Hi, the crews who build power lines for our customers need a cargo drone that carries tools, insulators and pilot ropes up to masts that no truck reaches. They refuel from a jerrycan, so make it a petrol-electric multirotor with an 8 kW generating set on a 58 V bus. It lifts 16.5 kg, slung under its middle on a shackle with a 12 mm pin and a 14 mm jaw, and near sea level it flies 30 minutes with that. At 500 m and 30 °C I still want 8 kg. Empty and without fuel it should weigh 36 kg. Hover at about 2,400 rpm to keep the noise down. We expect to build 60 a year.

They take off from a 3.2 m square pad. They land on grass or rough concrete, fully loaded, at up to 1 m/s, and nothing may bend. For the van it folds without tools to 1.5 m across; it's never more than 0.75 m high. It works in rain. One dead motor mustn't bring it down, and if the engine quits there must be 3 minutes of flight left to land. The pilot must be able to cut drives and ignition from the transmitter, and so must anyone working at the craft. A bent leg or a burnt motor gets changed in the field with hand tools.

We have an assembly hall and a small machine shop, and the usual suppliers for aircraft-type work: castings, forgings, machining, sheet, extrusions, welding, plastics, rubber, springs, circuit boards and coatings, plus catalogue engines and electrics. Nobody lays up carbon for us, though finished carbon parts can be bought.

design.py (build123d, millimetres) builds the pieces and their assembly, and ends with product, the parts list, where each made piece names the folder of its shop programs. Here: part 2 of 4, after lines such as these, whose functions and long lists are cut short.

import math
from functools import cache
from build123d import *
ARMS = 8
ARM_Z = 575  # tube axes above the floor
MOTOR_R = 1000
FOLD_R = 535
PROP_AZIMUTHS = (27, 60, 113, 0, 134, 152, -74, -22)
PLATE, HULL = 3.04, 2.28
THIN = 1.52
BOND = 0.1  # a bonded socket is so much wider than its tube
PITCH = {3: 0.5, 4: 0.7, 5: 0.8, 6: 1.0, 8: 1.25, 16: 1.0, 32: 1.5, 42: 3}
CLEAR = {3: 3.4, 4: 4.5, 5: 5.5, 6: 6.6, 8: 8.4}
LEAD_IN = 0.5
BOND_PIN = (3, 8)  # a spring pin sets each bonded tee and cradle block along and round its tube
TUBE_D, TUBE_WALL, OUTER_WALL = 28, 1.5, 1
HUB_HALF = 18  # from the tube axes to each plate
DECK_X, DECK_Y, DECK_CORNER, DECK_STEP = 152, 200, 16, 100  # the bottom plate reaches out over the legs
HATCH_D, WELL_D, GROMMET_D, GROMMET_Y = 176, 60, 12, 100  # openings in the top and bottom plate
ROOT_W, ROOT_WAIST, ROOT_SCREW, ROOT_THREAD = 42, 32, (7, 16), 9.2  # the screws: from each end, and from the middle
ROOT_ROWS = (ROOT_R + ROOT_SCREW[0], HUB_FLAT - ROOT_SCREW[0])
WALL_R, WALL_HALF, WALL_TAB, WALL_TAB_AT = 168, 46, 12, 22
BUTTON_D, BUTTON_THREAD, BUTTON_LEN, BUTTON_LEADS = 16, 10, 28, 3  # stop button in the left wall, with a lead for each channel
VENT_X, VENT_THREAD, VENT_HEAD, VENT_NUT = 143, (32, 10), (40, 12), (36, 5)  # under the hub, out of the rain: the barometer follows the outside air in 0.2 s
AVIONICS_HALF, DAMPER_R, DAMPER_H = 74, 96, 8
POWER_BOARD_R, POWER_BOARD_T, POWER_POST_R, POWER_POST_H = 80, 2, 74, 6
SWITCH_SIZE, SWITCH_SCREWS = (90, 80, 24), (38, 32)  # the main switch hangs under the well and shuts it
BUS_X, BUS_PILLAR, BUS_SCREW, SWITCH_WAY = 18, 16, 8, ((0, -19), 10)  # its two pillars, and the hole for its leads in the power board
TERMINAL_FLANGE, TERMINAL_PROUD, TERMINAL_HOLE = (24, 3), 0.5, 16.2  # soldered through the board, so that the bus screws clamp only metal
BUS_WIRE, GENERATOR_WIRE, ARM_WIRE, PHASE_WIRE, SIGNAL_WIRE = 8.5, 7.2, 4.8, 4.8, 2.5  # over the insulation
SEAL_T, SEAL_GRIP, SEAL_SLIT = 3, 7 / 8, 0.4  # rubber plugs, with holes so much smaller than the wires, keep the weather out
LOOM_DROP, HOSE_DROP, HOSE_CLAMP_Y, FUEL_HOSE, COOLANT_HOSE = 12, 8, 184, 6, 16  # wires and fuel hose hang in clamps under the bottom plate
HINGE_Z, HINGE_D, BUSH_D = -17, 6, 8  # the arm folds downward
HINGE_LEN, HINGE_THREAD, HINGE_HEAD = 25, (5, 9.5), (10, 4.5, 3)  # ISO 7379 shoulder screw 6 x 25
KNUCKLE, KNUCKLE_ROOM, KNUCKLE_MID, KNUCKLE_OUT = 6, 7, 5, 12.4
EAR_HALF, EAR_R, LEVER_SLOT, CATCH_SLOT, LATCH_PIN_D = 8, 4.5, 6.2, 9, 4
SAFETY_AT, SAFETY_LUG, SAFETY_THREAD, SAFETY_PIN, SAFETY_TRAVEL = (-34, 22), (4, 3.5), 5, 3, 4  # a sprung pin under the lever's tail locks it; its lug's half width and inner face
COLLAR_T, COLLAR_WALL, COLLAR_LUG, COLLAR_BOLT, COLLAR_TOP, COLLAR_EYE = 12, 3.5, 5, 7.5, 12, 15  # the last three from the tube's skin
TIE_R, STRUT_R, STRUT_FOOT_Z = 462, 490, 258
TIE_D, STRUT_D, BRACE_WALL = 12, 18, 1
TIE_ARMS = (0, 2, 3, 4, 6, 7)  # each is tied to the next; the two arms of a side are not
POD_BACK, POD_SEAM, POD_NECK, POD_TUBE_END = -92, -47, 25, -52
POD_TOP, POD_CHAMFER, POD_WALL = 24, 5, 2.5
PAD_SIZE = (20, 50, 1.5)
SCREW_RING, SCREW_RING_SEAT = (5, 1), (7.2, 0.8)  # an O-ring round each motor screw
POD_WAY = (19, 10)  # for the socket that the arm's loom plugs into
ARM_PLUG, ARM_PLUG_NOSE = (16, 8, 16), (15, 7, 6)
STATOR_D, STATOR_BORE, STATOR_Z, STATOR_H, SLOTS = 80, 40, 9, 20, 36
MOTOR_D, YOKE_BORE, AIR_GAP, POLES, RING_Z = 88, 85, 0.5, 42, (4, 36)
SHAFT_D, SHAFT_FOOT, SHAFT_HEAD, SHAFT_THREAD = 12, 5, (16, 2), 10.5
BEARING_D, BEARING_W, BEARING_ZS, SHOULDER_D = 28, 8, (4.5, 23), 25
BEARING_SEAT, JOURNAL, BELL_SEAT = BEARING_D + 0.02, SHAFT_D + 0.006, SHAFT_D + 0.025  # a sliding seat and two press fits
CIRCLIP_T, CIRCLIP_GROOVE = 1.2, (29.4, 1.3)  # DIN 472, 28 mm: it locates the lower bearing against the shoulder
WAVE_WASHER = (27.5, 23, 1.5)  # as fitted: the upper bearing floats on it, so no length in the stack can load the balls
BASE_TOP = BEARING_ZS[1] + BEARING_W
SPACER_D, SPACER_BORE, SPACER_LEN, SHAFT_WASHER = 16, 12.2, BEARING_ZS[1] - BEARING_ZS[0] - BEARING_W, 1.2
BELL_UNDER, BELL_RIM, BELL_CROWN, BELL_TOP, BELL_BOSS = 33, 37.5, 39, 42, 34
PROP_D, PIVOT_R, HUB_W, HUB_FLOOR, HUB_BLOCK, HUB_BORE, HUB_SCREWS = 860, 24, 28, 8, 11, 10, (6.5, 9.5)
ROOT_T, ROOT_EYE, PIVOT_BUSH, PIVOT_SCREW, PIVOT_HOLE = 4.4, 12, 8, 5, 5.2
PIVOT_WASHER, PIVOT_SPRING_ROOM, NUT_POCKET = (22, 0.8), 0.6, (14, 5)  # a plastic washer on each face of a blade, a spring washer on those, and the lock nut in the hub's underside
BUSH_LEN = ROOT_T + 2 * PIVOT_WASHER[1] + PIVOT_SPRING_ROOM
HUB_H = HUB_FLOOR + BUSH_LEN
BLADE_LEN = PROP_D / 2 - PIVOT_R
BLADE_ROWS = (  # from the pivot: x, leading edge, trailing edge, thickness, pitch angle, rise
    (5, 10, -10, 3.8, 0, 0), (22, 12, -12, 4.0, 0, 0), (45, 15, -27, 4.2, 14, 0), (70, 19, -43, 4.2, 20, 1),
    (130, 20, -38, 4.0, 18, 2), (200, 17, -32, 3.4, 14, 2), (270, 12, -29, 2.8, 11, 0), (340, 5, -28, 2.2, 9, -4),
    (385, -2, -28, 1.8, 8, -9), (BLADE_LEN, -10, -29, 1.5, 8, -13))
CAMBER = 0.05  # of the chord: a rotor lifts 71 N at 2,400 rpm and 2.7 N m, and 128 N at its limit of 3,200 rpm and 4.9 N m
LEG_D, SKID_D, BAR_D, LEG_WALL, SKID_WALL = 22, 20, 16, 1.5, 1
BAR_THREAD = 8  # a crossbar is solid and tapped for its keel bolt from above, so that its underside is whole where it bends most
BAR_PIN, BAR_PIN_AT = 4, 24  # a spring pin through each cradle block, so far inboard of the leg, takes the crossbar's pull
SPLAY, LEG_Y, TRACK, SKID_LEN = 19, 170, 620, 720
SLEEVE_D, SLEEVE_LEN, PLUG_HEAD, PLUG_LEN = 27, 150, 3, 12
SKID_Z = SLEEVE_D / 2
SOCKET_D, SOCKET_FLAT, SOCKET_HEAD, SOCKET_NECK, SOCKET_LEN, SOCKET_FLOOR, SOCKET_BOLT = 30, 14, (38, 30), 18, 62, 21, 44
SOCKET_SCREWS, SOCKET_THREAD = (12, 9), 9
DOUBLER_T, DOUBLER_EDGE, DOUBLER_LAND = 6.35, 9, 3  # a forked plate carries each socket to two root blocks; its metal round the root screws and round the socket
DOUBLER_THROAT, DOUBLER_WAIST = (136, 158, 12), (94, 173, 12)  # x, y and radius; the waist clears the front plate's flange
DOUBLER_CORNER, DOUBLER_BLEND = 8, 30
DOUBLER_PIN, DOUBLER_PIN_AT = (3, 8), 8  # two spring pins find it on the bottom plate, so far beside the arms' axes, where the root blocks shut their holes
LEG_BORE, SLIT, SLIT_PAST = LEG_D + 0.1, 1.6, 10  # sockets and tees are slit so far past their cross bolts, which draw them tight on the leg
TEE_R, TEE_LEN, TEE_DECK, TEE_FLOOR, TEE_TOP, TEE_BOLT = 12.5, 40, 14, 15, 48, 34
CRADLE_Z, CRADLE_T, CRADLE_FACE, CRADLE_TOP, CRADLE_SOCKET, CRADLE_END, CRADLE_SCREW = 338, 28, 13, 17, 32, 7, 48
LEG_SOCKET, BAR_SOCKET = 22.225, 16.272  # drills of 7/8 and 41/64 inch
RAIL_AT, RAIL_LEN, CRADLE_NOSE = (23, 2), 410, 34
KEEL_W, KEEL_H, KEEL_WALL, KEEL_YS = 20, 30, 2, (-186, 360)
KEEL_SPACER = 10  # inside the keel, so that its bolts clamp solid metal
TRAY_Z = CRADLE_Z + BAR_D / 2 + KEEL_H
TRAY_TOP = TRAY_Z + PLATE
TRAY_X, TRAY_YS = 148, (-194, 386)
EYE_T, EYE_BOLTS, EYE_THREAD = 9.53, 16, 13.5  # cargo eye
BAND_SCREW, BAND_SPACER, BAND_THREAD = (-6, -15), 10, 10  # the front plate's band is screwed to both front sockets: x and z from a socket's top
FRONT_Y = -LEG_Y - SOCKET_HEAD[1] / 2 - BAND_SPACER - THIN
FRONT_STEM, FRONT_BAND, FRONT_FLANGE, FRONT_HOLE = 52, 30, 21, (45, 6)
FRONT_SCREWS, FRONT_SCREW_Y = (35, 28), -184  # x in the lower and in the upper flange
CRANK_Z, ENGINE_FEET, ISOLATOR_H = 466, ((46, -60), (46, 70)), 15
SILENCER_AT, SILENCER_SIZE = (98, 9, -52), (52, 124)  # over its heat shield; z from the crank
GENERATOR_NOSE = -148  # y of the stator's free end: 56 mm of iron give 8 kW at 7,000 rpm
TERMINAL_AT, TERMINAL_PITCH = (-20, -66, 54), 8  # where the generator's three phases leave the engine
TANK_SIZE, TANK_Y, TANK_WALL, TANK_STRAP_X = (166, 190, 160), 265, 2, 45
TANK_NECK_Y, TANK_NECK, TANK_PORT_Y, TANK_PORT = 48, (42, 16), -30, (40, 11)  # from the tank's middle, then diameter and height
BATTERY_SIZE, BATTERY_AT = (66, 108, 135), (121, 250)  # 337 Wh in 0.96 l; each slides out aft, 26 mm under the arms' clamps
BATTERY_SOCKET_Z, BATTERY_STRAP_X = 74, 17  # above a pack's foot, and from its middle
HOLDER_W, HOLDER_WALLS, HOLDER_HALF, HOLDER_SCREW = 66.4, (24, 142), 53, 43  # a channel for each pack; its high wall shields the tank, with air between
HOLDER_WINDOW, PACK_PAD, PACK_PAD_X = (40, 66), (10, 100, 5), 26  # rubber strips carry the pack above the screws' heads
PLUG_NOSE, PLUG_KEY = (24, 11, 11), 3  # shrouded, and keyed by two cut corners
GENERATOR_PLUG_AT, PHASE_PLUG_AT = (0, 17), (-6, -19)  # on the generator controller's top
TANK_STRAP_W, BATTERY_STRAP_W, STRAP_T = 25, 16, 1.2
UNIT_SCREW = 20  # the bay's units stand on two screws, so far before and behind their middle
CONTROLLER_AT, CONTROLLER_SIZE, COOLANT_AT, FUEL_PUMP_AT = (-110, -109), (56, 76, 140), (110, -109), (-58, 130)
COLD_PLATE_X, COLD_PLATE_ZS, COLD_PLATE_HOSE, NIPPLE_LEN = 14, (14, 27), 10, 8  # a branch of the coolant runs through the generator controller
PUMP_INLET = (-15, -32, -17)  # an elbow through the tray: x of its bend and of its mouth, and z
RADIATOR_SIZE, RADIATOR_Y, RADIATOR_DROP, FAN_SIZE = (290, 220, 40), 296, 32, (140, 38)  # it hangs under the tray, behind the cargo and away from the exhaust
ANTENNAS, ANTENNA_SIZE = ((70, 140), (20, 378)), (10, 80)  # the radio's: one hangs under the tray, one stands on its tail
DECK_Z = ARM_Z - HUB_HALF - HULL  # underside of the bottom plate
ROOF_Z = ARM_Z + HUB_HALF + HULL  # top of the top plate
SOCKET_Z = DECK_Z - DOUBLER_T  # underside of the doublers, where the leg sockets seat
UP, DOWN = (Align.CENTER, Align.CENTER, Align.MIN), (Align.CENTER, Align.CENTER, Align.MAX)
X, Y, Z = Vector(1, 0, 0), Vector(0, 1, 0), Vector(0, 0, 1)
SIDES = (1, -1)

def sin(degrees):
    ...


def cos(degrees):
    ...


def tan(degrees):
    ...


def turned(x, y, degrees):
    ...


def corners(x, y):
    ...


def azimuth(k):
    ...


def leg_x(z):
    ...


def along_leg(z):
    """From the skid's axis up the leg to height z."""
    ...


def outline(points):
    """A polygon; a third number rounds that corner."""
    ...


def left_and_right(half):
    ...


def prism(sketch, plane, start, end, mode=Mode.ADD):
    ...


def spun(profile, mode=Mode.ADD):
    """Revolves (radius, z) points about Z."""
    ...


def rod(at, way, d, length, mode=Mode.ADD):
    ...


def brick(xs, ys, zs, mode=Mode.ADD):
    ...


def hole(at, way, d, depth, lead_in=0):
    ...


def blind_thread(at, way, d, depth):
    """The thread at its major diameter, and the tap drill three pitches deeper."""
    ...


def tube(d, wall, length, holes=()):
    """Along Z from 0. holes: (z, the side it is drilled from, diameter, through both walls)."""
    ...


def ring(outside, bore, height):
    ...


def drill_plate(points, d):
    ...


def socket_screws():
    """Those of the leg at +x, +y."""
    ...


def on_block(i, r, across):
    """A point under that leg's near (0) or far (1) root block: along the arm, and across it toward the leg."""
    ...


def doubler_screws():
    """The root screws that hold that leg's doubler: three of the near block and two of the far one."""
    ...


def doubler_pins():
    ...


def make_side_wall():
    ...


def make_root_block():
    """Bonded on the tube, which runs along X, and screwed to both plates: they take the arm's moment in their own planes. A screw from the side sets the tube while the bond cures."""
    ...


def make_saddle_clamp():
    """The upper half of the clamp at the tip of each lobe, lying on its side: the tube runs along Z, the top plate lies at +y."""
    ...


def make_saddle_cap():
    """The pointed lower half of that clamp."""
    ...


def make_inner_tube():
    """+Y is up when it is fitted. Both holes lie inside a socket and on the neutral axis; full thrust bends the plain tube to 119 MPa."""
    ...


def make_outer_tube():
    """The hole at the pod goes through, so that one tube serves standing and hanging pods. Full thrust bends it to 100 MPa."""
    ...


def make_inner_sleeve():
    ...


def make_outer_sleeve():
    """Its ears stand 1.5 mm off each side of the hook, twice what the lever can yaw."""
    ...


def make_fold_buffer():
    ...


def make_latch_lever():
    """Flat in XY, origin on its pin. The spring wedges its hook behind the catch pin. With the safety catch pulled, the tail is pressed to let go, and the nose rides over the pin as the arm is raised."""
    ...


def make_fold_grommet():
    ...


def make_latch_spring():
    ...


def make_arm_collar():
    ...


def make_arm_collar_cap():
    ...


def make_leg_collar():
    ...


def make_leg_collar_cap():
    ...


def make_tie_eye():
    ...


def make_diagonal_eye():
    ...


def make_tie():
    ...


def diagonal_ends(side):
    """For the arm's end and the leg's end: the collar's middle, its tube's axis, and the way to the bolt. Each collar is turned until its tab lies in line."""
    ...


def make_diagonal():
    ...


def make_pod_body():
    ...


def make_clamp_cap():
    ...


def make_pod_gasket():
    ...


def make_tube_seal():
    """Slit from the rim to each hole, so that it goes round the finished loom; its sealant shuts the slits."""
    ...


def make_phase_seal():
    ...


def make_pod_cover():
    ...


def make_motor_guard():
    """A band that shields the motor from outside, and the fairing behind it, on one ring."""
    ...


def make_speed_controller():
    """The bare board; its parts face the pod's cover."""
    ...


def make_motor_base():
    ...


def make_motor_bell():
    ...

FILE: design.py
def shaft_profile():
    run, grip, head, top = JOURNAL / 2, BELL_SEAT / 2, SHAFT_HEAD[0] / 2 - 0.03, BELL_TOP + SHAFT_HEAD[1]
    return [(0, SHAFT_FOOT), (run - LEAD_IN, SHAFT_FOOT), (run, SHAFT_FOOT + LEAD_IN), (run, BASE_TOP), (grip, BASE_TOP + 1), (grip, BELL_TOP), (head, BELL_TOP),
            (head, top - LEAD_IN), (head - LEAD_IN, top), (0, top)]


def make_motor_shaft():
    with BuildPart() as piece:
        spun(shaft_profile())
        blind_thread((0, 0, SHAFT_FOOT), Z, 5, SHAFT_THREAD)
    return piece.part


def make_bearing_spacer():
    return ring(SPACER_D, SPACER_BORE, SPACER_LEN)


def make_stator():
    with BuildPart() as piece:
        with BuildSketch(Plane.XY.offset(STATOR_Z)):
            Circle(STATOR_D / 2)
            with PolarLocations(0, SLOTS, 180 / SLOTS):
                Polygon((28, -1), (STATOR_D / 2 + 1, -2), (STATOR_D / 2 + 1, 2), (28, 1), align=None, mode=Mode.SUBTRACT)
            Circle(STATOR_BORE / 2, mode=Mode.SUBTRACT)
        extrude(amount=STATOR_H)
    return piece.part


def make_winding():
    with BuildPart() as piece:
        spun([(28, STATOR_Z - 3), (38, STATOR_Z - 3), (38, STATOR_Z + STATOR_H + 3), (28, STATOR_Z + STATOR_H + 3)])
        add(make_stator(), mode=Mode.SUBTRACT)
    return piece.part


def make_magnet_ring():
    with BuildPart() as piece:
        with BuildSketch(Plane.XY.offset(STATOR_Z)):
            Circle(YOKE_BORE / 2)
            Circle(STATOR_D / 2 + AIR_GAP, mode=Mode.SUBTRACT)
            with PolarLocations(YOKE_BORE / 2 - 1, POLES):
                Rectangle(3, 1, mode=Mode.SUBTRACT)
        extrude(amount=STATOR_H)
        spun([(YOKE_BORE / 2, RING_Z[0]), (MOTOR_D / 2, RING_Z[0]), (MOTOR_D / 2, RING_Z[1]), (YOKE_BORE / 2, RING_Z[1])])
    return piece.part


def make_propeller_hub():
    with BuildPart() as piece:
        with BuildSketch():
            SlotCenterToCenter(2 * PIVOT_R, HUB_W)
        extrude(amount=HUB_FLOOR)
        brick((-HUB_BLOCK, HUB_BLOCK), (-HUB_W / 2, HUB_W / 2), (HUB_FLOOR, HUB_H))
        hole((0, 0, 0), Z, SHAFT_HEAD[0], SHAFT_HEAD[1] + 0.5, LEAD_IN)
        hole((0, 0, 0), Z, HUB_BORE, HUB_H)
        for x, y in corners(*HUB_SCREWS):
            hole((x, y, 0), Z, CLEAR[3], HUB_H)
        for s in SIDES:
            hole((s * PIVOT_R, 0, 0), Z, PIVOT_HOLE, HUB_H)
            hole((s * PIVOT_R, 0, 0), Z, *NUT_POCKET)
    return piece.part


def make_hub_plate():
    with BuildPart() as piece:
        with BuildSketch():
            SlotCenterToCenter(2 * PIVOT_R, HUB_W)
            drill_plate([(0, 0)], HUB_BORE)
            drill_plate(corners(*HUB_SCREWS), CLEAR[3])
            drill_plate([(s * PIVOT_R, 0) for s in SIDES], PIVOT_HOLE)
        extrude(amount=PLATE)
    return piece.part


def make_blade_bush():
    """The blade screw clamps it between hub and hub plate with 5 kN, which holds the blade's 1,200 N by friction. The blade swings on it against 0.3 N m, a fiftieth of what straightens it in a hover."""
    return ring(PIVOT_BUSH, PIVOT_HOLE, BUSH_LEN)


def blade_stations(count=55):
    """Rows at even steps, on curves that pass through BLADE_ROWS and never overshoot them."""
    rates = [[(v - u) / (b[0] - a[0]) for u, v in zip(a, b)] for a, b in zip(BLADE_ROWS, BLADE_ROWS[1:])]
    slopes = [rates[0], *([2 * p * q / (p + q) if p * q > 0 else 0 for p, q in zip(a, b)] for a, b in zip(rates, rates[1:])), rates[-1]]
    stations = []
    for i in range(count):
        x = BLADE_ROWS[0][0] + (BLADE_LEN - BLADE_ROWS[0][0]) * i / (count - 1)
        k = max(j for j in range(len(rates)) if BLADE_ROWS[j][0] <= x)
        h = BLADE_ROWS[k + 1][0] - BLADE_ROWS[k][0]
        t = (x - BLADE_ROWS[k][0]) / h
        stations.append([(1 + 2 * t) * (1 - t) ** 2 * a + t * (1 - t) ** 2 * h * p + t * t * (3 - 2 * t) * b + t * t * (t - 1) * h * q
                         for a, b, p, q in zip(BLADE_ROWS[k], BLADE_ROWS[k + 1], slopes[k], slopes[k + 1])])
    return stations


def aerofoil(station, hand):
    """Upper and lower face of one section, each from the leading edge back. hand: 1 turns anticlockwise seen from above."""
    x, lead, trail, thick, angle, rise = station
    shank = max(0, 1 - angle / 12) if x < BLADE_ROWS[3][0] else 0  # the aerofoil fades into an oval at the root
    faces = []
    for side in SIDES:
        points = []
        for u in (0, 0.02, 0.08, 0.2, 0.35, 0.5, 0.65, 0.8, 0.92, 0.98, 1):
            y = lead + (trail - lead) * u
            oval = (1 - (2 * u - 1) ** 2) ** 0.4
            half = oval * (shank * thick + (1 - shank) * (1.2 + (thick - 1.2) * min(1, 1.45 * (1 - u)))) / 2
            camber = (1 - shank) * CAMBER * (lead - trail) * 4 * u * (1 - u)
            points.append((x, hand * y, rise + y * tan(angle) + camber + side * half))
        faces.append(Edge.make_spline([Vector(p) for p in points], parameters=list(range(len(points)))))
    return faces


def blade(hand):
    """A bought carbon blade, which is stiff enough not to flutter below 4,300 rpm."""
    with BuildPart() as piece:
        loft([Face(Wire(aerofoil(station, hand))) for station in blade_stations()])
        Cylinder(ROOT_EYE, ROOT_T)
        hole((0, 0, -ROOT_T), Z, PIVOT_BUSH + 0.2, 2 * ROOT_T)
    return piece.part


def make_upper_blade():
    return blade(1)


def make_lower_blade():
    return blade(-1)


# ================================================================ undercarriage
LEG_LEN = along_leg(SOCKET_Z) - SOCKET_FLOOR - TEE_FLOOR
LEG_BOLTS = (TEE_BOLT, along_leg(CRADLE_Z), along_leg(SOCKET_Z) - SOCKET_BOLT)  # from the skid's axis
BAR_LEN = 2 * (leg_x(CRADLE_Z) - 15.5)
LEG_HOLES = [(s - TEE_FLOOR, Y, CLEAR[d], True) for s, d in zip(LEG_BOLTS, (4, 5, 4))]
BAR_SEAT = (0, BAR_D / 2, BAR_LEN / 2)  # where the keel lies
BAR_HOLES = [(BAR_D / 2, 0, BAR_LEN / 2 + s * (leg_x(CRADLE_Z) - BAR_PIN_AT)) for s in SIDES]
SKID_HOLES, RAIL_HOLES = ([(length / 2 + s * LEG_Y, X, BOND_PIN[0], False) for s in SIDES] for length in (SKID_LEN, RAIL_LEN))


def make_leg():
    """The four legs are the springs: each yields at 2,170 N and 10 mm, and together they take a touch-down of 1.2 m/s at 62 kg, 1.8 m/s on grass. A leg comes out on its three bolts."""
    return tube(LEG_D, LEG_WALL, LEG_LEN, LEG_HOLES)


def make_skid():
    return tube(SKID_D, SKID_WALL, SKID_LEN, SKID_HOLES)


def make_skid_sleeve():
    return ring(SLEEVE_D, SKID_D + BOND, SLEEVE_LEN)


def plug_profile():
    head, plug = SLEEVE_D / 2 - 1, SKID_D / 2 - SKID_WALL - BOND / 2
    return [(0, -PLUG_LEN), (plug - 0.6, -PLUG_LEN), (plug, 1 - PLUG_LEN), (plug, 0), (head, 0), (head, PLUG_HEAD - 1.5), (head - 1.5, PLUG_HEAD), (0, PLUG_HEAD)]


def make_skid_plug():
    with BuildPart() as piece:
        spun(plug_profile())
    return piece.part


def make_crossbar():
    """Along Z from 0, +y up. It ties two legs against spreading, and carries the keel."""
    with BuildPart() as piece:
        with BuildSketch():
            Circle(BAR_D / 2)
        extrude(amount=BAR_LEN)
        for at in BAR_HOLES:
            hole(at, -X, BAR_PIN, BAR_D)
        blind_thread(BAR_SEAT, -Y, 4, BAR_THREAD)
    return piece.part


def make_side_rail():
    return tube(BAR_D, BRACE_WALL, RAIL_LEN, RAIL_HOLES)


def leg_sleeve(z0, z1):
    """A round sleeve with two flats for the cross bolt."""
    with BuildSketch() as section:
        Circle(SOCKET_D / 2)
        Rectangle(SOCKET_D, 2 * SOCKET_FLAT, mode=Mode.INTERSECT)
    prism(section.sketch, Plane.XY, z0, z1)


def slit(z0, z1):
    brick((-SOCKET_D, SOCKET_D), (-SLIT / 2, SLIT / 2), (z0, z1), Mode.SUBTRACT)


SOCKET_TOP = Plane((0, 0, 0), x_dir=(cos(SPLAY), 0, -sin(SPLAY)), z_dir=(sin(SPLAY), 0, cos(SPLAY)))


def band_hole(side):
    """It is tapped from both ends, so that one socket serves left and right."""
    return SOCKET_TOP.from_local_coords((BAND_SCREW[0], side * SOCKET_HEAD[1] / 2, BAND_SCREW[1]))


def make_leg_socket():
    """Z is the leg's axis; the origin lies where it meets its doubler."""
    with BuildPart() as piece:
        with BuildSketch(Plane.XY.offset(-SOCKET_NECK)):
            RectangleRounded(*SOCKET_HEAD, 4)
        extrude(amount=2 * SOCKET_NECK)
        split(bisect_by=SOCKET_TOP, keep=Keep.BOTTOM)
        leg_sleeve(-SOCKET_LEN, -SOCKET_NECK)
        hole((0, 0, -SOCKET_LEN), Z, LEG_BORE, SOCKET_LEN - SOCKET_FLOOR, LEAD_IN)
        hole((0, -SOCKET_D, -SOCKET_BOLT), Y, CLEAR[4], 2 * SOCKET_D)
        slit(-SOCKET_LEN, SLIT_PAST - SOCKET_BOLT)
        for s in SIDES:
            hole(band_hole(s), -s * Y, 4, BAND_THREAD)
        hole(band_hole(1), -Y, 4 - PITCH[4], SOCKET_HEAD[1])
        for x, y in corners(*SOCKET_SCREWS):
            blind_thread(SOCKET_TOP.from_local_coords((x, y, 0)), -SOCKET_TOP.z_dir, 4, SOCKET_THREAD)
    return piece.part


def doubler_holes():
    """Places and diameter."""
    return (doubler_screws(), CLEAR[5]), (socket_screws(), CLEAR[4]), (doubler_pins(), DOUBLER_PIN[0])


def make_leg_doubler():
    """Clamped between a leg socket and the bottom plate, and screwed up into two root blocks, which pass the leg's moment to both hub plates.
    It lies about the hub's axis, for the leg at +x, +y; turned over, it serves the other hand."""
    (inner, outer), across = ROOT_ROWS, ROOT_SCREW[1]
    toe, heel, wide, narrow = inner - DOUBLER_EDGE, outer + DOUBLER_EDGE, across + DOUBLER_EDGE, DOUBLER_PIN_AT - 2 * DOUBLER_PIN[0]
    seat_x, seat_y = leg_x(SOCKET_Z) - SOCKET_HEAD[0] / 2 / cos(SPLAY) - DOUBLER_LAND, LEG_Y + SOCKET_HEAD[1] / 2 + DOUBLER_LAND
    near = [(heel, -wide), (outer - DOUBLER_EDGE, -wide), (toe, narrow), (toe, wide)]
    far = [(toe, wide), (toe, narrow), (heel, across - DOUBLER_EDGE)]
    shape = [(DECK_X, DECK_STEP, DOUBLER_BLEND), (DECK_X, seat_y, DOUBLER_CORNER), (seat_x, seat_y, DOUBLER_CORNER), DOUBLER_WAIST,
             *[(*on_block(0, *p), DOUBLER_CORNER) for p in near], DOUBLER_THROAT, *[(*on_block(1, *p), DOUBLER_CORNER) for p in far]]
    with BuildPart() as piece:
        with BuildSketch():
            add(outline(shape))
            for places, d in doubler_holes():
                drill_plate(places, d)
        extrude(amount=DOUBLER_T)
    return piece.part


def make_skid_tee():
    """The skid runs along Y, the leg up Z."""
    with BuildPart() as piece:
        with BuildSketch(Plane.XZ):
            Circle(TEE_R)
            Polygon(*left_and_right([turned(TEE_R, 0, -15), (SOCKET_D / 2 + 0.5, TEE_DECK - 4), (SOCKET_D / 2 + 0.5, TEE_DECK)]), align=None)
        extrude(amount=TEE_LEN / 2, both=True)
        leg_sleeve(TEE_DECK, TEE_TOP)
        hole((0, 0, TEE_TOP), -Z, LEG_BORE, TEE_TOP - TEE_FLOOR, LEAD_IN)
        for s in SIDES:
            hole((0, s * TEE_LEN / 2, 0), -s * Y, SKID_D + BOND, TEE_LEN / 2, LEAD_IN)
        hole((0, -TEE_LEN, TEE_BOLT), Y, CLEAR[4], 2 * TEE_LEN)
        slit(TEE_BOLT - SLIT_PAST, TEE_TOP)
        hole((0, 0, 0), Z, BOND_PIN[0], TEE_FLOOR)
    return piece.part


def make_cradle_block():
    """Lying on its side: +x is outward, +y up. It takes leg, crossbar and side rail, and its horn carries a corner of the tray."""
    horn, leg_axis = TRAY_Z - CRADLE_Z, Vector(-sin(SPLAY), cos(SPLAY), 0)
    rail_x, rail_y = RAIL_AT
    shape = [(-CRADLE_SOCKET, -11, 2), (*turned(-14, -CRADLE_FACE, SPLAY), 2), (*turned(13, -CRADLE_FACE, SPLAY), 3.5), (CRADLE_NOSE, rail_y - 11, 9), (CRADLE_NOSE, rail_y + 11, 9),
             (*turned(13, CRADLE_TOP, SPLAY), 2), (*turned(-15, CRADLE_TOP, SPLAY), 3.5), (10 - CRADLE_SCREW, horn, 1), (-7 - CRADLE_SCREW, horn, 1), (-7 - CRADLE_SCREW, horn - 8, 2),
             (6 - CRADLE_SCREW, horn - 8, 3.5), (-CRADLE_SOCKET, 13, 4)]
    with BuildPart() as piece:
        extrude(outline(shape), amount=CRADLE_T / 2, both=True)
        hole(leg_axis * -CRADLE_FACE, leg_axis, LEG_SOCKET, 40, LEAD_IN)
        hole((-CRADLE_SOCKET, 0, 0), X, BAR_SOCKET, CRADLE_SOCKET - CRADLE_END)
        hole((-BAR_PIN_AT, 0, -CRADLE_T), Z, BAR_PIN, 2 * CRADLE_T)
        hole((rail_x, rail_y, -CRADLE_T), Z, BAR_D + BOND, 2 * CRADLE_T)
        hole((rail_x, rail_y, 0), X, BOND_PIN[0], BAR_D)
        hole((0, 0, -CRADLE_T), Z, CLEAR[5], 2 * CRADLE_T)
        hole((-CRADLE_SCREW, horn, 0), -Y, 4, 12)
    return piece.part


KEEL_HOLES = ((-LEG_Y, 4), (LEG_Y, 4), (-EYE_BOLTS, 5), (EYE_BOLTS, 5))  # y and bolt


def make_keel():
    with BuildPart() as piece:
        with BuildSketch(Plane.XZ.offset(-KEEL_YS[1])):
            Rectangle(KEEL_W, KEEL_H)
            Rectangle(KEEL_W - 2 * KEEL_WALL, KEEL_H - 2 * KEEL_WALL, mode=Mode.SUBTRACT)
        extrude(amount=KEEL_YS[1] - KEEL_YS[0])
        for y, d in KEEL_HOLES:
            hole((0, y, -KEEL_H), Z, CLEAR[d], 2 * KEEL_H)
            hole((0, y, 0), Z, KEEL_SPACER + 0.2, KEEL_H)
    return piece.part


def make_keel_spacer():
    return ring(KEEL_SPACER, CLEAR[5], KEEL_H - KEEL_WALL)


def make_cargo_eye():
    """Flat in XY; its top edge, y = 0, is screwed under the keel."""
    with BuildPart() as piece:
        with BuildSketch():
            add(outline(left_and_right([(EYE_BOLTS + 9, 0), (EYE_BOLTS + 9, -20, 5), (12, -42, 14)])))
            drill_plate([(0, -23)], 22)
        extrude(amount=EYE_T)
        for s in SIDES:
            blind_thread((s * EYE_BOLTS, 0, EYE_T / 2), -Y, 5, EYE_THREAD)
    return piece.part


def unit_screws():
    return [(x, y + s * UNIT_SCREW) for x, y in (CONTROLLER_AT, COOLANT_AT, FUEL_PUMP_AT) for s in SIDES]


def holder_screws():
    """They pass the pack holders and the tray, and carry the radiator."""
    return [(x, BATTERY_AT[1] + y) for x, y in corners(BATTERY_AT[0], HOLDER_SCREW)]

def engine_feet():
    return [(s * x, y) for x, y in ENGINE_FEET for s in SIDES]


def strap_slots(y, xs, wide, long):
    with Locations(*[(x, y + s * (long + PLATE) / 2) for x in xs for s in SIDES]):
        Rectangle(wide + 0.2, PLATE, mode=Mode.SUBTRACT)


BATTERY_STRAP_XS = [a * BATTERY_AT[0] + b * BATTERY_STRAP_X for a in SIDES for b in SIDES]


def make_bay_tray():
    """In 7075: when rough concrete holds the skids, a tail in 6061 would bend from 0.85 m/s, and this one stands 1.5."""
    ear = leg_x(CRADLE_Z) - CRADLE_SCREW
    side = [(TRAY_X - 20, TRAY_YS[0], 6), (ear + 9, -LEG_Y - 10, 5), (ear + 9, -LEG_Y + 10, 5), (TRAY_X, -LEG_Y + 24, 8), (TRAY_X, LEG_Y - 24, 8), (ear + 9, LEG_Y - 10, 5),
            (ear + 9, BATTERY_AT[1] + BATTERY_SIZE[1] / 2 + 8, 8), (TANK_SIZE[0] / 2 - 30, TRAY_YS[1], 8)]
    windows = [(104, 9, 60, 110), (45, 5, 46, 90), (45, -120, 46, 70), (45, TANK_Y, 54, 160), (28, 125, 24, 60), (112, 112, 50, 64), (*BATTERY_AT, *HOLDER_WINDOW)]  # for air, hoses and leads
    with BuildPart() as piece:
        with BuildSketch():
            add(outline(left_and_right(side)))
            for x, y, wide, long in windows:
                with Locations((x, y), (-x, y)):
                    RectangleRounded(wide, long, 8, mode=Mode.SUBTRACT)
            with Locations((COOLANT_AT[0] + sum(PUMP_INLET[:2]) / 2 + COOLANT_HOSE / 4, COOLANT_AT[1])):
                RectangleRounded(PUMP_INLET[0] - PUMP_INLET[1] + COOLANT_HOSE / 2 + 4, COOLANT_HOSE + 2, 3, mode=Mode.SUBTRACT)
            strap_slots(TANK_Y, [s * TANK_STRAP_X for s in SIDES], TANK_STRAP_W, TANK_SIZE[1])
            strap_slots(BATTERY_AT[1], BATTERY_STRAP_XS, BATTERY_STRAP_W, BATTERY_SIZE[1])
            drill_plate(corners(ear, LEG_Y) + unit_screws() + holder_screws() + [(s * FRONT_SCREWS[0], FRONT_SCREW_Y) for s in SIDES], CLEAR[4])
            drill_plate([*engine_feet(), *ANTENNAS], CLEAR[6])
            for y, d in KEEL_HOLES:
                drill_plate([(0, y)], CLEAR[d])
        extrude(amount=PLATE)
    return piece.part


def holder_floor():
    """The flat between a pack holder's two bends."""
    with BuildSketch() as floor:
        Rectangle(HOLDER_W - 2 * THIN, 2 * HOLDER_HALF)
        drill_plate([(0, s * HOLDER_SCREW) for s in SIDES], CLEAR[4])
        RectangleRounded(*HOLDER_WINDOW, 8, mode=Mode.SUBTRACT)
    return floor.sketch


def holder_wall(high):
    """A wall above its bend: x along the pack, y up from the holder's underside."""
    return outline(left_and_right([(HOLDER_HALF, 2 * THIN), (HOLDER_HALF, high, 8)]))


def make_pack_holder():
    """The tank lies toward -x."""
    inner, outer = HOLDER_W / 2, HOLDER_W / 2 + THIN
    bend = [(inner - THIN, 0), (outer, 0, 2 * THIN - 0.001), (outer, 2 * THIN), (inner, 2 * THIN), (inner, THIN, THIN - 0.001), (inner - THIN, THIN)]
    with BuildPart() as piece:
        extrude(holder_floor(), amount=THIN)
        for s, high in zip(SIDES, HOLDER_WALLS):
            prism(outline([(s * x, *rest) for x, *rest in bend]), Plane.XZ, -HOLDER_HALF, HOLDER_HALF)
            prism(holder_wall(high), Plane.YZ, *sorted((s * inner, s * outer)))
    return piece.part


def make_pack_pad():
    with BuildPart() as piece:
        Box(*PACK_PAD, align=UP)
    return piece.part


FRONT_H = DECK_Z - TRAY_TOP
FRONT_BEND = 2 * THIN  # outside radius
FRONT_FLANGES = (FRONT_STEM, 90)  # half widths, below and above
CLINCH_HOLE = 5.4
BAND_SCREWS = [(s * (leg_x(SOCKET_Z) + BAND_SCREW[0]), SOCKET_Z - TRAY_TOP + BAND_SCREW[1]) for s in SIDES]


def front_face():
    """The upright part of the front plate between its two bends: a band that follows the legs, and a stem with a window."""
    low, high, band = FRONT_BEND, FRONT_H - FRONT_BEND, FRONT_H - FRONT_BAND
    half = [(FRONT_STEM, low), (FRONT_STEM, band, 4), (146, band, 3), (146, band + 8, 3), (FRONT_FLANGES[1] + 34, high - 5, 3), (FRONT_FLANGES[1], high - 5, 1), (FRONT_FLANGES[1], high)]
    with BuildSketch() as face:
        add(outline(left_and_right(half)))
        with Locations((0, band - 36)):
            RectangleRounded(76, 64, 4, mode=Mode.SUBTRACT)
        drill_plate([(0, FRONT_HOLE[0])], FRONT_HOLE[1])
        drill_plate(BAND_SCREWS, CLEAR[5])
    return face.sketch


def make_front_plate():
    """The outer face is y = 0, the foot z = 0; both flanges are bent back."""
    with BuildPart() as piece:
        prism(front_face(), Plane.XZ, -THIN, 0)
        for z, way, half, x in zip((0, FRONT_H), SIDES, FRONT_FLANGES, FRONT_SCREWS):
            bend = [(0, z + way * FRONT_BEND), (0, z, FRONT_BEND - 0.001), (FRONT_FLANGE, z), (FRONT_FLANGE, z + way * THIN), (THIN, z + way * THIN, THIN - 0.001), (THIN, z + way * FRONT_BEND)]
            prism(outline(bend), Plane.YZ, -half, half)
            for s in SIDES:
                hole((s * x, FRONT_SCREW_Y - FRONT_Y, z), way * Z, CLINCH_HOLE, THIN)
    return piece.part


# ================================================================ bought units; their insides are not drawn
def make_engine():
    """Twin-cylinder two-stroke with the generator's stator on its nose. Origin on the crank's axis, which runs along Y."""
    foot, (pipe_x, pipe_y, pipe_z), (pipe_d, pipe_len) = TRAY_TOP + ISOLATOR_H - CRANK_Z, SILENCER_AT, SILENCER_SIZE
    with BuildPart() as piece:
        rod((0, -80, 0), Y, 96, 150)  # crankcase
        rod((0, -92, 0), Y, 132, 12)  # stator plate
        rod((0, GENERATOR_NOSE, 0), Y, 116, -92 - GENERATOR_NOSE)  # stator
        rod((0, 70, 10), Y, 44, 30)  # throttle body and injector
        rod((0, 100, 10), Y, 84, 38)  # air filter
        brick((TERMINAL_AT[0], -TERMINAL_AT[0]), (TERMINAL_AT[1] - 14, TERMINAL_AT[1] + 14), (40, TERMINAL_AT[2] + 6))
        for s in SIDES:
            rod((s * 40, -15 + s * 9, 8), s * X, 68, 62)  # water jacket
            for x in (104, 112, 120):
                rod((s * (x - 2), -15 + s * 9, 8), s * X, 62, 4)
                rod((s * (x + 2), -15 + s * 9, 8), s * X, 76, 4)  # head
            rod((s * 126, -15 + s * 9, 8), s * X, 18, 18)  # plug cap
            rod((s * 86, -15 + s * 9, -20), -Z, 22, 14)
            rod((s * pipe_x, pipe_y - pipe_len / 2, pipe_z), Y, pipe_d, pipe_len)  # silencer
            rod((s * pipe_x, pipe_y + pipe_len / 4, pipe_z), s * X, 16, TRAY_X - pipe_x)  # the tail pipe blows outward, clear of the cargo
            brick((s * 20, s * 40), (50, 70), (24, 50))  # throttle servos
        for x, y in engine_feet():
            brick((math.copysign(20, x), x + math.copysign(10, x)), (y - 10, y + 10 * (y < 0) + 10 * (y > 0)), (foot, foot + 12))
            brick((math.copysign(20, x), math.copysign(32, x)), (y - 10, y), (foot, -30))
            hole((x, y, foot), Z, 6, 12)
        hole((0, GENERATOR_NOSE, 0), Y, 20.1, 30)
    return piece.part


def make_generator_rotor():
    """The spoked drum on the crank's end."""
    web, face, rim = GENERATOR_NOSE - 2, GENERATOR_NOSE - 10, -94
    with BuildPart() as piece:
        rod((0, face, 0), Y, 138, rim - face)
        hole((0, web, 0), Y, 117, rim - web)
        for k in range(12):
            x, z = turned(44, 0, 30 * k)
            hole((x, face, z), Y, 17, web - face)
        rod((0, face, 0), -Y, 36, 8)
        rod((0, web, 0), Y, 20, 30)
    return piece.part


def unit_holes():
    for s in SIDES:
        hole((0, s * UNIT_SCREW, 0), Z, 4, 10)


def plug_nose(size, key):
    """Along -Z from 0, with two corners cut off."""
    wide, thick, long = size
    with BuildPart() as nose:
        extrude(outline(left_and_right([(wide / 2, -thick / 2), (wide / 2, thick / 2 - key), (wide / 2 - key, thick / 2)])), amount=long, dir=-Z)
    return nose.part


def power_plug(size, nose=PLUG_NOSE, key=PLUG_KEY):
    """It stands on z = 0."""
    with BuildPart() as piece:
        Box(*size, align=UP)
        chamfer(piece.edges().filter_by(Axis.Z), key / 3)
        add(plug_nose(nose, key))
    return piece.part


def plug_socket(place, nose=PLUG_NOSE, key=PLUG_KEY):
    add(place * plug_nose((*nose[:2], nose[2] + 0.5), key), mode=Mode.SUBTRACT)


GENERATOR_SOCKET = Pos(*GENERATOR_PLUG_AT, CONTROLLER_SIZE[2])
PHASE_SOCKET, PHASE_NOSE = Pos(*PHASE_PLUG_AT, CONTROLLER_SIZE[2]) * Rot(0, 0, -90), (PLUG_NOSE[0] + 3, *PLUG_NOSE[1:])
BATTERY_SOCKET = Plane((0, -BATTERY_SIZE[1] / 2, BATTERY_SOCKET_Z), x_dir=Z, z_dir=-Y).location
POD_SOCKET = Plane((POD_TUBE_END, 0, POD_WAY[1] / 2), x_dir=Y, z_dir=-X).location


def make_pod_socket():
    """Potted, and bonded into the pod's wall; its tails are soldered to the speed controller."""
    with BuildPart() as piece:
        brick((POD_TUBE_END, POD_SEAM + POD_WALL), ((BOND - POD_WAY[0]) / 2, (POD_WAY[0] - BOND) / 2), (0, POD_WAY[1] - BOND / 2))
        plug_socket(POD_SOCKET, ARM_PLUG_NOSE, PLUG_KEY / 2)
    return piece.part


PILLAR_H = HULL + POWER_POST_H - TERMINAL_PROUD


def make_main_switch():
    """Its top face, z = 0, carries a gasket round the well."""
    with BuildPart() as piece:
        Box(*SWITCH_SIZE, align=DOWN)
        fillet(piece.edges().filter_by(Axis.Z), 3)
        for s in SIDES:
            rod((s * BUS_X, 0, 0), Z, BUS_PILLAR, PILLAR_H)
            hole((s * BUS_X, 0, PILLAR_H), -Z, BUS_SCREW, 2 * BUS_SCREW)
        for x, y in corners(*SWITCH_SCREWS):
            hole((x, y, 0), -Z, 4, 10)
    return piece.part


def nipples(x, y):
    for z in COLD_PLATE_ZS:
        rod((x, y, z), -Y, COLD_PLATE_HOSE - 3, NIPPLE_LEN)


def make_generator_controller():
    with BuildPart() as piece:
        Box(*CONTROLLER_SIZE, align=UP)
        fillet(piece.edges().filter_by(Axis.Z), 4)
        with Locations(*[(-28, y, 10) for y in range(-25, 26, 10)]):
            Box(12, 3, 120, align=UP)  # cooling fins
        for x in (-13, 13):
            brick((x - 9, x + 9), (-41, -38), (104, 114))  # displays
            rod((x, -38, 60), -Y, 14, 6)  # plugs
        nipples(COLD_PLATE_X, -CONTROLLER_SIZE[1] / 2)
        plug_socket(GENERATOR_SOCKET)
        plug_socket(PHASE_SOCKET, PHASE_NOSE)
        unit_holes()
    return piece.part


def make_coolant_pump():
    bend, mouth, z = PUMP_INLET
    with BuildPart() as piece:
        Box(50, 60, 40, align=UP)
        fillet(piece.edges().filter_by(Axis.Z), 6)
        rod((0, -10, 40), Z, 40, 86)  # expansion vessel
        rod((0, -10, 126), Z, 26, 12)
        rod((0, -30, 20), -Y, 30, 8)
        nipples(0, -CONTROLLER_SIZE[1] / 2)
        rod((0, -32, 62), Z, 7, 48)  # sight tube, between two unions
        for union in (58, 114):
            rod((0, -26, union), -Y, 11, 11)
        rod((bend, 0, 0), -Z, COOLANT_HOSE - 2, -z)
        rod((mouth, 0, z), X, COOLANT_HOSE, bend - mouth + COOLANT_HOSE / 2)
        unit_holes()
    return piece.part


def make_radiator():
    """z = 0 is the tray's underside. Air comes in from the sides, above the core, and the fans blow it downward."""
    (wide, long, thick), (fan, deep) = RADIATOR_SIZE, FAN_SIZE
    under = -RADIATOR_DROP - thick
    with BuildPart() as piece:
        with Locations((0, RADIATOR_Y, under)):
            Box(wide, long, thick, align=UP)
            with GridLocations(16, 1, 14, 1):
                Box(10, long - 30, thick, align=UP, mode=Mode.SUBTRACT)
        for s in SIDES:
            with Locations((s * (fan / 2 + 1), RADIATOR_Y, under)):
                Box(fan, fan, deep, align=DOWN)
                Cylinder(fan / 2 - 3, deep, align=DOWN, mode=Mode.SUBTRACT)
                Cylinder(fan / 5, deep, align=DOWN)
                with Locations((0, 0, 2 - deep)), PolarLocations(0, 6, angular_range=180):
                    Box(fan - 4, 2, 2, align=DOWN)  # guard
        for x, y in holder_screws():
            rod((x, y, 0), -Z, 10, RADIATOR_DROP)
            hole((x, y, 0), -Z, 4, 10)
    return piece.part


def tank_body(wall=0):
    with BuildPart() as body:
        with Locations((0, 0, wall)):
            Box(*[size - 2 * wall for size in TANK_SIZE], align=UP)
        fillet(body.edges(), 16 - wall)
    return body.part


def make_fuel_tank():
    """The filler neck lies aft; the flange before it carries pick-up, vent and level sender, and stays shut."""
    with BuildPart() as piece:
        add(tank_body())
        add(tank_body(TANK_WALL), mode=Mode.SUBTRACT)
        rod((0, TANK_PORT_Y, TANK_SIZE[2]), Z, *TANK_PORT)
        rod((0, TANK_NECK_Y, TANK_SIZE[2]), Z, *TANK_NECK)
        hole((0, TANK_NECK_Y, TANK_SIZE[2] - TANK_WALL), Z, TANK_NECK[0] - 6, TANK_NECK[1] + TANK_WALL)
    return piece.part


def make_filler_cap():
    """z = 0 lies on the neck's rim."""
    r, deep = TANK_NECK[0] / 2, TANK_NECK[1] - 2
    with BuildPart() as piece:
        spun([(0, 0), (r, 0), (r, -deep), (r + 4, -deep), (r + 4, 3, 2), (0, 3)])
    return piece.part


def make_fuel_pump():
    with BuildPart() as piece:
        Box(26, 52, 12, align=UP)
        rod((0, 0, 12), Z, 26, 60)
        unit_holes()
    return piece.part


def make_battery():
    with BuildPart() as piece:
        Box(*BATTERY_SIZE, align=UP)
        fillet(piece.edges(), 3)
        plug_socket(BATTERY_SOCKET)
    return piece.part


def cable_clamp(d, drop, ys=(0,)):
    """Its stud points up from z = 0; the cables run along X, so far below."""
    with BuildPart() as piece:
        Cylinder(3.5, drop, align=DOWN)
        for y in ys:
            rod((-3.5, y, -drop), X, d + 4, 7)
        for y in ys:
            hole((-4, y, -drop), X, d, 8)
        Cylinder(1.5, 4, align=UP)
    return piece.part


def strap(wide, long, high):
    """A closed loop of webbing round a load and the tray under it."""
    with BuildPart() as piece:
        with BuildSketch(Plane.YZ), Locations((0, (high - PLATE) / 2)):
            RectangleRounded(long + 2 * STRAP_T, high + PLATE + 2 * STRAP_T, STRAP_T + 0.1)
            Rectangle(long, high + PLATE, mode=Mode.SUBTRACT)
        extrude(amount=wide / 2, both=True)
    return piece.part


def make_radio_antenna():
    """The coax comes in through its stud, which points down from z = 0."""
    d, long = ANTENNA_SIZE
    with BuildPart() as piece:
        spun([(0, -12), (3, -12), (3, 0), (d / 2 + 1, 0), (d / 2 + 1, 8), (d / 2, 10), (d / 2, long, 3), (0, long)])
    return piece.part


def avionics_box(wide, long, high):
    with BuildPart() as piece:
        Box(wide, long, high, align=UP)
        fillet(piece.edges().filter_by(Axis.Z), 3)
        chamfer(piece.edges().group_by(Axis.Z)[-1], 1)
    return piece.part


def bobbin(d, high, thread, stud):
    """A rubber mount: its stud points down from z = 0, its tapped hole opens upward."""
    with BuildPart() as piece:
        Cylinder(d / 2, high, align=UP)
        Cylinder(thread / 2, stud, align=DOWN)
        hole((0, 0, high), -Z, thread, high * 0.6)
    return piece.part


def standoff(high, stud=0):
    with BuildPart() as piece:
        with BuildSketch():
            RegularPolygon(2.75, 6, major_radius=False)
        extrude(amount=high)
        hole((0, 0, high), -Z, 3, high - 0.6 if stud else high)
        if stud:
            Cylinder(1.5, stud, align=DOWN)
    return piece.part


def make_rail_cap():
    with BuildPart() as piece:
        plug = (BAR_D - BOND) / 2 - BRACE_WALL
        spun([(0, -10), (plug, -10), (plug, 0), (BAR_D / 2, 0), (BAR_D / 2, 3, 2), (0, 3)])
    return piece.part


def make_grommet():
    r = GROMMET_D / 2
    with BuildPart() as piece:
        spun([(0, -2), (r, -2), (r + 0.8, 0), (r, 0), (r, HULL), (r + 2, HULL), (r + 2, HULL + 1.5), (0, HULL + 1.5)])
        for s in SIDES:
            hole((s * SIGNAL_WIRE, 0, -2), Z, SIGNAL_WIRE * SEAL_GRIP, 2 * HULL + 2)
    return piece.part


def make_stop_button():
    """Its two leads are potted in."""
    r = BUTTON_D / 2
    with BuildPart() as piece:
        spun([(0, -BUTTON_LEN), (r - 1, -BUTTON_LEN), (r - 1, -BUTTON_THREAD), (r, -BUTTON_THREAD), (r, 0), (r + 2, 0), (r + 2, 2), (r - 2, 2), (r - 2, 6), (r + 2, 6), (r + 2, 10, 2), (0, 10)])
    return piece.part


def panel_nut(d, flats, high):
    with BuildPart() as piece:
        with BuildSketch():
            RegularPolygon(flats / 2, 6, major_radius=False)
            Circle(d / 2, mode=Mode.SUBTRACT)
        extrude(amount=-high)
    return piece.part


def make_membrane_vent():
    """Its head seals under z = 0. Air comes in by the windows round the head, to the membrane at the bore's foot."""
    (d, long), (head, high) = VENT_THREAD, VENT_HEAD
    with BuildPart() as piece:
        spun([(0, -high), (head / 2, -high, 2), (head / 2, 0), (d / 2, 0), (d / 2, long), (d / 2 - 3, long), (d / 2 - 3, 2 - high), (0, 2 - high)])
        with Locations((0, 0, 4 - high)), PolarLocations(head / 2 - 3, 6):
            Box(12, 8, 3, mode=Mode.SUBTRACT)
    return piece.part


SAFETY_BODY = 12


def make_safety_catch():
    """The body of an index plunger; its thread points to -z."""
    with BuildPart() as piece:
        with BuildSketch():
            RegularPolygon(3, 6, major_radius=False)
        extrude(amount=SAFETY_BODY / 3)
        rod((0, 0, SAFETY_LUG[1] - EAR_HALF), Z, SAFETY_THREAD, EAR_HALF - SAFETY_LUG[1] + SAFETY_BODY)
        hole((0, 0, -EAR_HALF), Z, SAFETY_PIN + 0.06, EAR_HALF + SAFETY_BODY)
    return piece.part


def make_safety_pin():
    """The plunger's pin and knob. It leaves the lever 1 mm, in which the hook keeps 2.8 of its 4."""
    tip, r = SAFETY_LUG[1] - EAR_HALF - SAFETY_TRAVEL, SAFETY_PIN / 2
    with BuildPart() as piece:
        spun([(0, tip), (r - 0.3, tip), (r, tip + 0.3), (r, SAFETY_BODY), (2.5, SAFETY_BODY), (2.5, SAFETY_BODY + 2), (4.5, SAFETY_BODY + 4), (4.5, SAFETY_BODY + 7, 1), (0, SAFETY_BODY + 7)])
    return piece.part


# ---------------------------------------------------------------- standard parts
CAP_HEADS = {3: (5.5, 2.5), 4: (7, 3), 5: (8.5, 4), 6: (10, 5)}  # ISO 4762: head, key
BUTTON_HEADS = {3: (5.7, 1.65, 2), 4: (7.6, 2.2, 2.5), 5: (9.5, 2.75, 3), 8: (14, 4.4, 5)}  # ISO 7380: head, height, key
LOCK_NUTS = {4: (7, 3.2, 5), 5: (8, 4.7, 6.2), 6: (10, 5.2, 7)}  # ISO 10511: over flats, hexagon, in all


@cache
def screw(standard, d, length):
    if standard == "ISO4762":
        (head, key), high = CAP_HEADS[d], d
        crown = [(head / 2, 0.9 * high), (head / 2 - 0.1 * high, high)]
    else:
        head, high, key = BUTTON_HEADS[d]
        crown = [(head / 2, 0.15 * high), (0.45 * head, 0.4 * high), (0.33 * head, 0.78 * high), (0.21 * head, high)]
    with BuildPart() as piece:
        spun([(0, -length), (0.38 * d, -length), (d / 2, 0.12 * d - length), (d / 2, 0), (head / 2, 0), *crown, (0, high)])
        with BuildSketch(Plane.XY.offset(high)):
            RegularPolygon(key / 2, 6, major_radius=False)
        extrude(amount=-0.55 * high, mode=Mode.SUBTRACT)
    return piece.part


@cache
def lock_nut(d):
    flats, hexagon, high = LOCK_NUTS[d]
    with BuildPart() as piece:
        with BuildSketch():
            RegularPolygon(flats / 2, 6, major_radius=False)
        extrude(amount=hexagon)
        Cylinder(0.46 * flats, high, align=UP)
        hole((0, 0, 0), Z, d, high)
    return piece.part


def shoulder_screw():
    (thread, long), (head, high, key), run = HINGE_THREAD, HINGE_HEAD, HINGE_D / 2 - 0.01
    with BuildPart() as piece:
        spun([(0, -HINGE_LEN - long), (thread / 2 - LEAD_IN, -HINGE_LEN - long), (thread / 2, LEAD_IN - HINGE_LEN - long), (thread / 2, -HINGE_LEN), (run, -HINGE_LEN), (run, 0),
              (head / 2, 0), (head / 2, high - LEAD_IN), (head / 2 - LEAD_IN, high), (0, high)])
        with BuildSketch(Plane.XY.offset(high)):
            RegularPolygon(key / 2, 6, major_radius=False)
        extrude(amount=-0.55 * high, mode=Mode.SUBTRACT)
    return piece.part


def circlip():
    """As it sits in its groove."""
    with BuildPart() as piece:
        with BuildSketch():
            Circle(CIRCLIP_GROOVE[0] / 2)
            Circle(CIRCLIP_GROOVE[0] / 2 - 2.9, mode=Mode.SUBTRACT)
            Rectangle(BEARING_D, 6, align=(Align.MIN, Align.CENTER), mode=Mode.SUBTRACT)
            with PolarLocations(BEARING_D / 2 - 2.4, 2, -25, 100):
                Circle(2.4)
                Circle(1, mode=Mode.SUBTRACT)
        extrude(amount=CIRCLIP_T)
    return piece.part


def spring_pin(d, length):
    with BuildPart() as piece:
        Cylinder(d / 2, length, align=UP)
        chamfer(piece.edges().filter_by(GeomType.CIRCLE), d / 10)
        hole((0, 0, 0), Z, 0.6 * d, length)
    return piece.part


def clinch_nut():
    with BuildPart() as piece:
        spun([(2, -0.9), (CLINCH_HOLE / 2, -0.9), (CLINCH_HOLE / 2, 0), (3.95, 0), (3.95, 2), (2, 2)])
    return piece.part


# ================================================================ places
def facing(at, way, x_way=None):
    """A place whose Z points along way."""
    return Plane(at, x_dir=x_way, z_dir=way).location


FLIP = Rot(180, 0, 0)
ALONG_ARM = facing((0, 0, 0), X, Y)  # a piece's Z along the arm, its Y up
ACROSS_ARM = Rot(90, 0, 0)  # a piece's Y up, its X along the arm
ARM = [Pos(0, 0, ARM_Z) * Rot(0, 0, azimuth(k)) for k in range(ARMS)]
HANGS = [k % 2 == 0 for k in range(ARMS)]
FOLD = [arm * Pos(FOLD_R, 0, 0) for arm in ARM]
POD = [arm * Pos(MOTOR_R, 0, 0) * Rot(180 * hangs, 0, 0) for arm, hangs in zip(ARM, HANGS)]
MOTOR = [pod * Pos(0, 0, POD_TOP) for pod in POD]
ROTOR = [MOTOR[k] * Rot(0, 0, (PROP_AZIMUTHS[k] - azimuth(k)) * (-1 if HANGS[k] else 1)) for k in range(ARMS)]
PROP = [rotor * Pos(0, 0, BELL_TOP) for rotor in ROTOR]
PIVOTS = [[prop * Rot(0, 0, turn) * Pos(PIVOT_R, 0, HUB_FLOOR + PIVOT_WASHER[1] + ROOT_T / 2) for turn in (0, 180)] for prop in PROP]
WALLS = [Pos(0, 0, ARM_Z) * Rot(0, 0, 180 + k * 360 / ARMS) * Pos(WALL_R - HULL / 2, 0, 0) * ALONG_ARM for k in range(ARMS)]  # the left one first
SKIDS = [Rot(0, 0, turn) * Pos(TRACK / 2, 0, SKID_Z) for turn in (0, 180)]
LEGS = [skid * Pos(0, s * LEG_Y, 0) * Rot(0, -SPLAY, 0) for skid in SKIDS for s in SIDES]
DOUBLERS = [Rot(0, 0, 90 - 90 * a) * (Pos(0, 0, SOCKET_Z) if a == b else Pos(0, 0, DECK_Z) * FLIP) for a, b in corners(1, 1)]
CRADLES = [Rot(0, 0, turn) * Pos(leg_x(CRADLE_Z), s * LEG_Y, CRADLE_Z) * ACROSS_ARM for turn in (0, 180) for s in SIDES]
NOSEWARD = [-Y if i < 2 else Y for i in range(4)]  # toward the nose in each leg's own frame
AVIONICS_Z = ROOF_Z + DAMPER_H
PACK_Z = TRAY_TOP + THIN + PACK_PAD[2]
PACKS = [Pos(s * BATTERY_AT[0], BATTERY_AT[1], PACK_Z) for s in SIDES]
HOLDERS = [Pos(s * BATTERY_AT[0], BATTERY_AT[1], TRAY_TOP) * Rot(0, 0, 90 - 90 * s) for s in SIDES]
SAFETIES = [fold * facing((SAFETY_AT[0], EAR_HALF, SAFETY_AT[1]), Y, X) for fold in FOLD]
CONTROLLER = Pos(*CONTROLLER_AT, TRAY_TOP)
AERIALS = [Pos(*ANTENNAS[0], TRAY_Z) * FLIP, Pos(*ANTENNAS[1], TRAY_TOP)]
OPPOSITE = Rot(0, 0, 180)


def collars():
    """For each collar: the place of its first half, its tube's diameter, and which halves have a tab. Tie collars come first."""
    found = []
    for k in range(ARMS):
        ahead, behind = k in TIE_ARMS, (k - 1) % ARMS in TIE_ARMS
        place = ARM[k] * Pos(TIE_R, 0, 0) * facing((0, 0, 0), -X, Z)
        found.append((place, TUBE_D, (True, behind)) if ahead else (place * OPPOSITE, TUBE_D, (True, False)))
    for end, d in ((0, TUBE_D), (1, LEG_D)):
        for side in SIDES:
            at, axis, way, _ = diagonal_ends(side)[end]
            found.append((facing(at, axis, way.cross(axis)), d, (True, False)))
    return found


def collar_halves(d, tab):
    return [place * turn for place, size, tabs in collars() for turn, has in zip((Location(), OPPOSITE), tabs) if size == d and has == tab]


def braces():
    """For each tie, then each diagonal: its two ends, each as the place of the bolt, with Z along the bolt and X along the brace."""
    all_collars = collars()
    pairs = [((all_collars[k][0], TUBE_D), (ARM[(k + 1) % ARMS] * Pos(TIE_R, 0, 0) * facing((0, 0, 0), -X, Z) * OPPOSITE, TUBE_D)) for k in TIE_ARMS]
    pairs += [(all_collars[ARMS + i][:2], all_collars[ARMS + 2 + i][:2]) for i in range(2)]
    found = []
    for pair in pairs:
        bolts = [(place * Pos(0, d / 2 + COLLAR_EYE, 0)).position for place, d in pair]
        found.append([facing(at, Plane(place).x_dir, other - at) for (place, _), at, other in zip(pair, bolts, bolts[::-1])])
    return found


if __name__ == "__main__":
    SCREWS = {  # name: standard, thread, length
        "Root screw, thread lock": ("ISO7380", 5, 10), "Saddle bolt, thread lock": ("ISO4762", 4, 30), "Root peg screw, thread lock": ("ISO7380", 4, 10),
        "Standoff screw, thread lock": ("ISO7380", 3, 12), "Hub cover screw, nylon patch": ("ISO7380", 3, 12), "Damper screw, thread lock": ("ISO7380", 3, 5),
        "Power board screw, thread lock": ("ISO7380", 3, 6), "Sleeve screw, thread lock": ("ISO7380", 4, 6), "Collar screw, thread lock": ("ISO4762", 3, 12),
        "Brace screw, thread lock": ("ISO4762", 4, 12), "Pod clamp screw, thread lock": ("ISO4762", 4, 16), "Pod peg screw, thread lock": ("ISO4762", 4, 8),
        "Pod cover screw, thread lock": ("ISO4762", 3, 10), "Controller screw, thread lock": ("ISO7380", 3, 5), "Guard screw, thread lock": ("ISO7380", 3, 6),
        "Motor screw, thread lock": ("ISO7380", 4, 10), "Shaft screw, thread lock": ("ISO7380", 5, 10), "Hub screw, thread lock": ("ISO4762", 3, 25),
        "Blade screw": ("ISO7380", PIVOT_SCREW, 20), "Socket screw, thread lock": ("ISO4762", 4, 16), "Leg bolt": ("ISO4762", 4, 35),
        "Cradle bolt": ("ISO4762", 5, 35), "Keel bolt, thread lock": ("ISO4762", 4, 40), "Cargo screw, thread lock": ("ISO4762", 5, 45),
        "Tray screw, thread lock": ("ISO4762", 4, 10), "Unit screw, thread lock": ("ISO4762", 4, 10), "Front screw, thread lock": ("ISO7380", 4, 8),
        "Isolator screw, thread lock": ("ISO4762", 6, 10), "Radiator screw, thread lock": ("ISO7380", 4, 12), "Switch screw, thread lock": ("ISO7380", 4, 10),
        "Bus screw, thread lock": ("ISO7380", BUS_SCREW, 20), "Band screw, thread lock": ("ISO7380", 4, 20), "Doubler screw, thread lock": ("ISO7380", 5, 16)}
    fastener = {name.split(",")[0]: screw(*size) for name, size in SCREWS.items()}
    COLLARS, BRACES = collars(), braces()
    TIES, DIAGONALS = BRACES[:len(TIE_ARMS)], BRACES[len(TIE_ARMS):]
    ALONG_BRACE = facing((0, 0, 0), X, Z)
    root_block, saddle_clamp, saddle_cap, side_wall_plate = make_root_block(), make_saddle_clamp(), make_saddle_cap(), make_side_wall()
    inner_tube, outer_tube, inner_sleeve, outer_sleeve = make_inner_tube(), make_outer_tube(), make_inner_sleeve(), make_outer_sleeve()
    lever, spring, hinge_screw, latch_pin = make_latch_lever(), make_latch_spring(), shoulder_screw(), spring_pin(LATCH_PIN_D, 2 * EAR_HALF)
    hinge_bush, fold_grommet, fold_buffer = ring(BUSH_D, HINGE_D + 0.04, 2 * KNUCKLE_MID), make_fold_grommet(), make_fold_buffer()
    arm_collar, arm_collar_cap, leg_collar, leg_collar_cap = make_arm_collar(), make_arm_collar_cap(), make_leg_collar(), make_leg_collar_cap()
    tie, tie_eye, diagonal, diagonal_eye = make_tie(), make_tie_eye(), make_diagonal(), make_diagonal_eye()
    pod_body, clamp_cap, pod_gasket, pod_cover, guard = make_pod_body(), make_clamp_cap(), make_pod_gasket(), make_pod_cover(), make_motor_guard()
    controller, thermal_pad, screw_ring = make_speed_controller(), Box(*PAD_SIZE, align=UP), Torus(sum(SCREW_RING) / 2, SCREW_RING[1] / 2)
    base, bell, shaft, stator, winding, magnets = make_motor_base(), make_motor_bell(), make_motor_shaft(), make_stator(), make_winding(), make_magnet_ring()
    inner_ring, outer_ring = ring(17.1, SHAFT_D, BEARING_W), ring(BEARING_D, 17.7, BEARING_W)

    spacer, shaft_washer, bearing_clip = make_bearing_spacer(), ring(15, 5.3, SHAFT_WASHER), circlip()
    wave_washer = ring(*WAVE_WASHER)  # the room that its waves fill
    hub, hub_plate, blade_bush, upper_blade, lower_blade = make_propeller_hub(), make_hub_plate(), make_blade_bush(), make_upper_blade(), make_lower_blade()
    leg, socket, tee, cradle, skid = make_leg(), make_leg_socket(), make_skid_tee(), make_cradle_block(), make_skid()
    sleeve, plug, crossbar, rail, bar_pin = make_skid_sleeve(), make_skid_plug(), make_crossbar(), make_side_rail(), spring_pin(BAR_PIN, CRADLE_T)
    hub_standoff, board_post = standoff(2 * HUB_HALF), standoff(POWER_POST_H, 5)
    damper, isolator, battery, pack_holder = bobbin(8, DAMPER_H, 3, 5), bobbin(20, ISOLATOR_H, 6, 10), make_battery(), make_pack_holder()
    tank_strap, battery_strap = strap(TANK_STRAP_W, *TANK_SIZE[1:]), strap(BATTERY_STRAP_W, BATTERY_SIZE[1], PACK_Z + BATTERY_SIZE[2] - TRAY_TOP)
    tube_seal, phase_seal, rail_cap, bond_pin = make_tube_seal(), make_phase_seal(), make_rail_cap(), spring_pin(*BOND_PIN)
    pod_socket, arm_plug = make_pod_socket(), power_plug(ARM_PLUG, ARM_PLUG_NOSE, PLUG_KEY / 2)
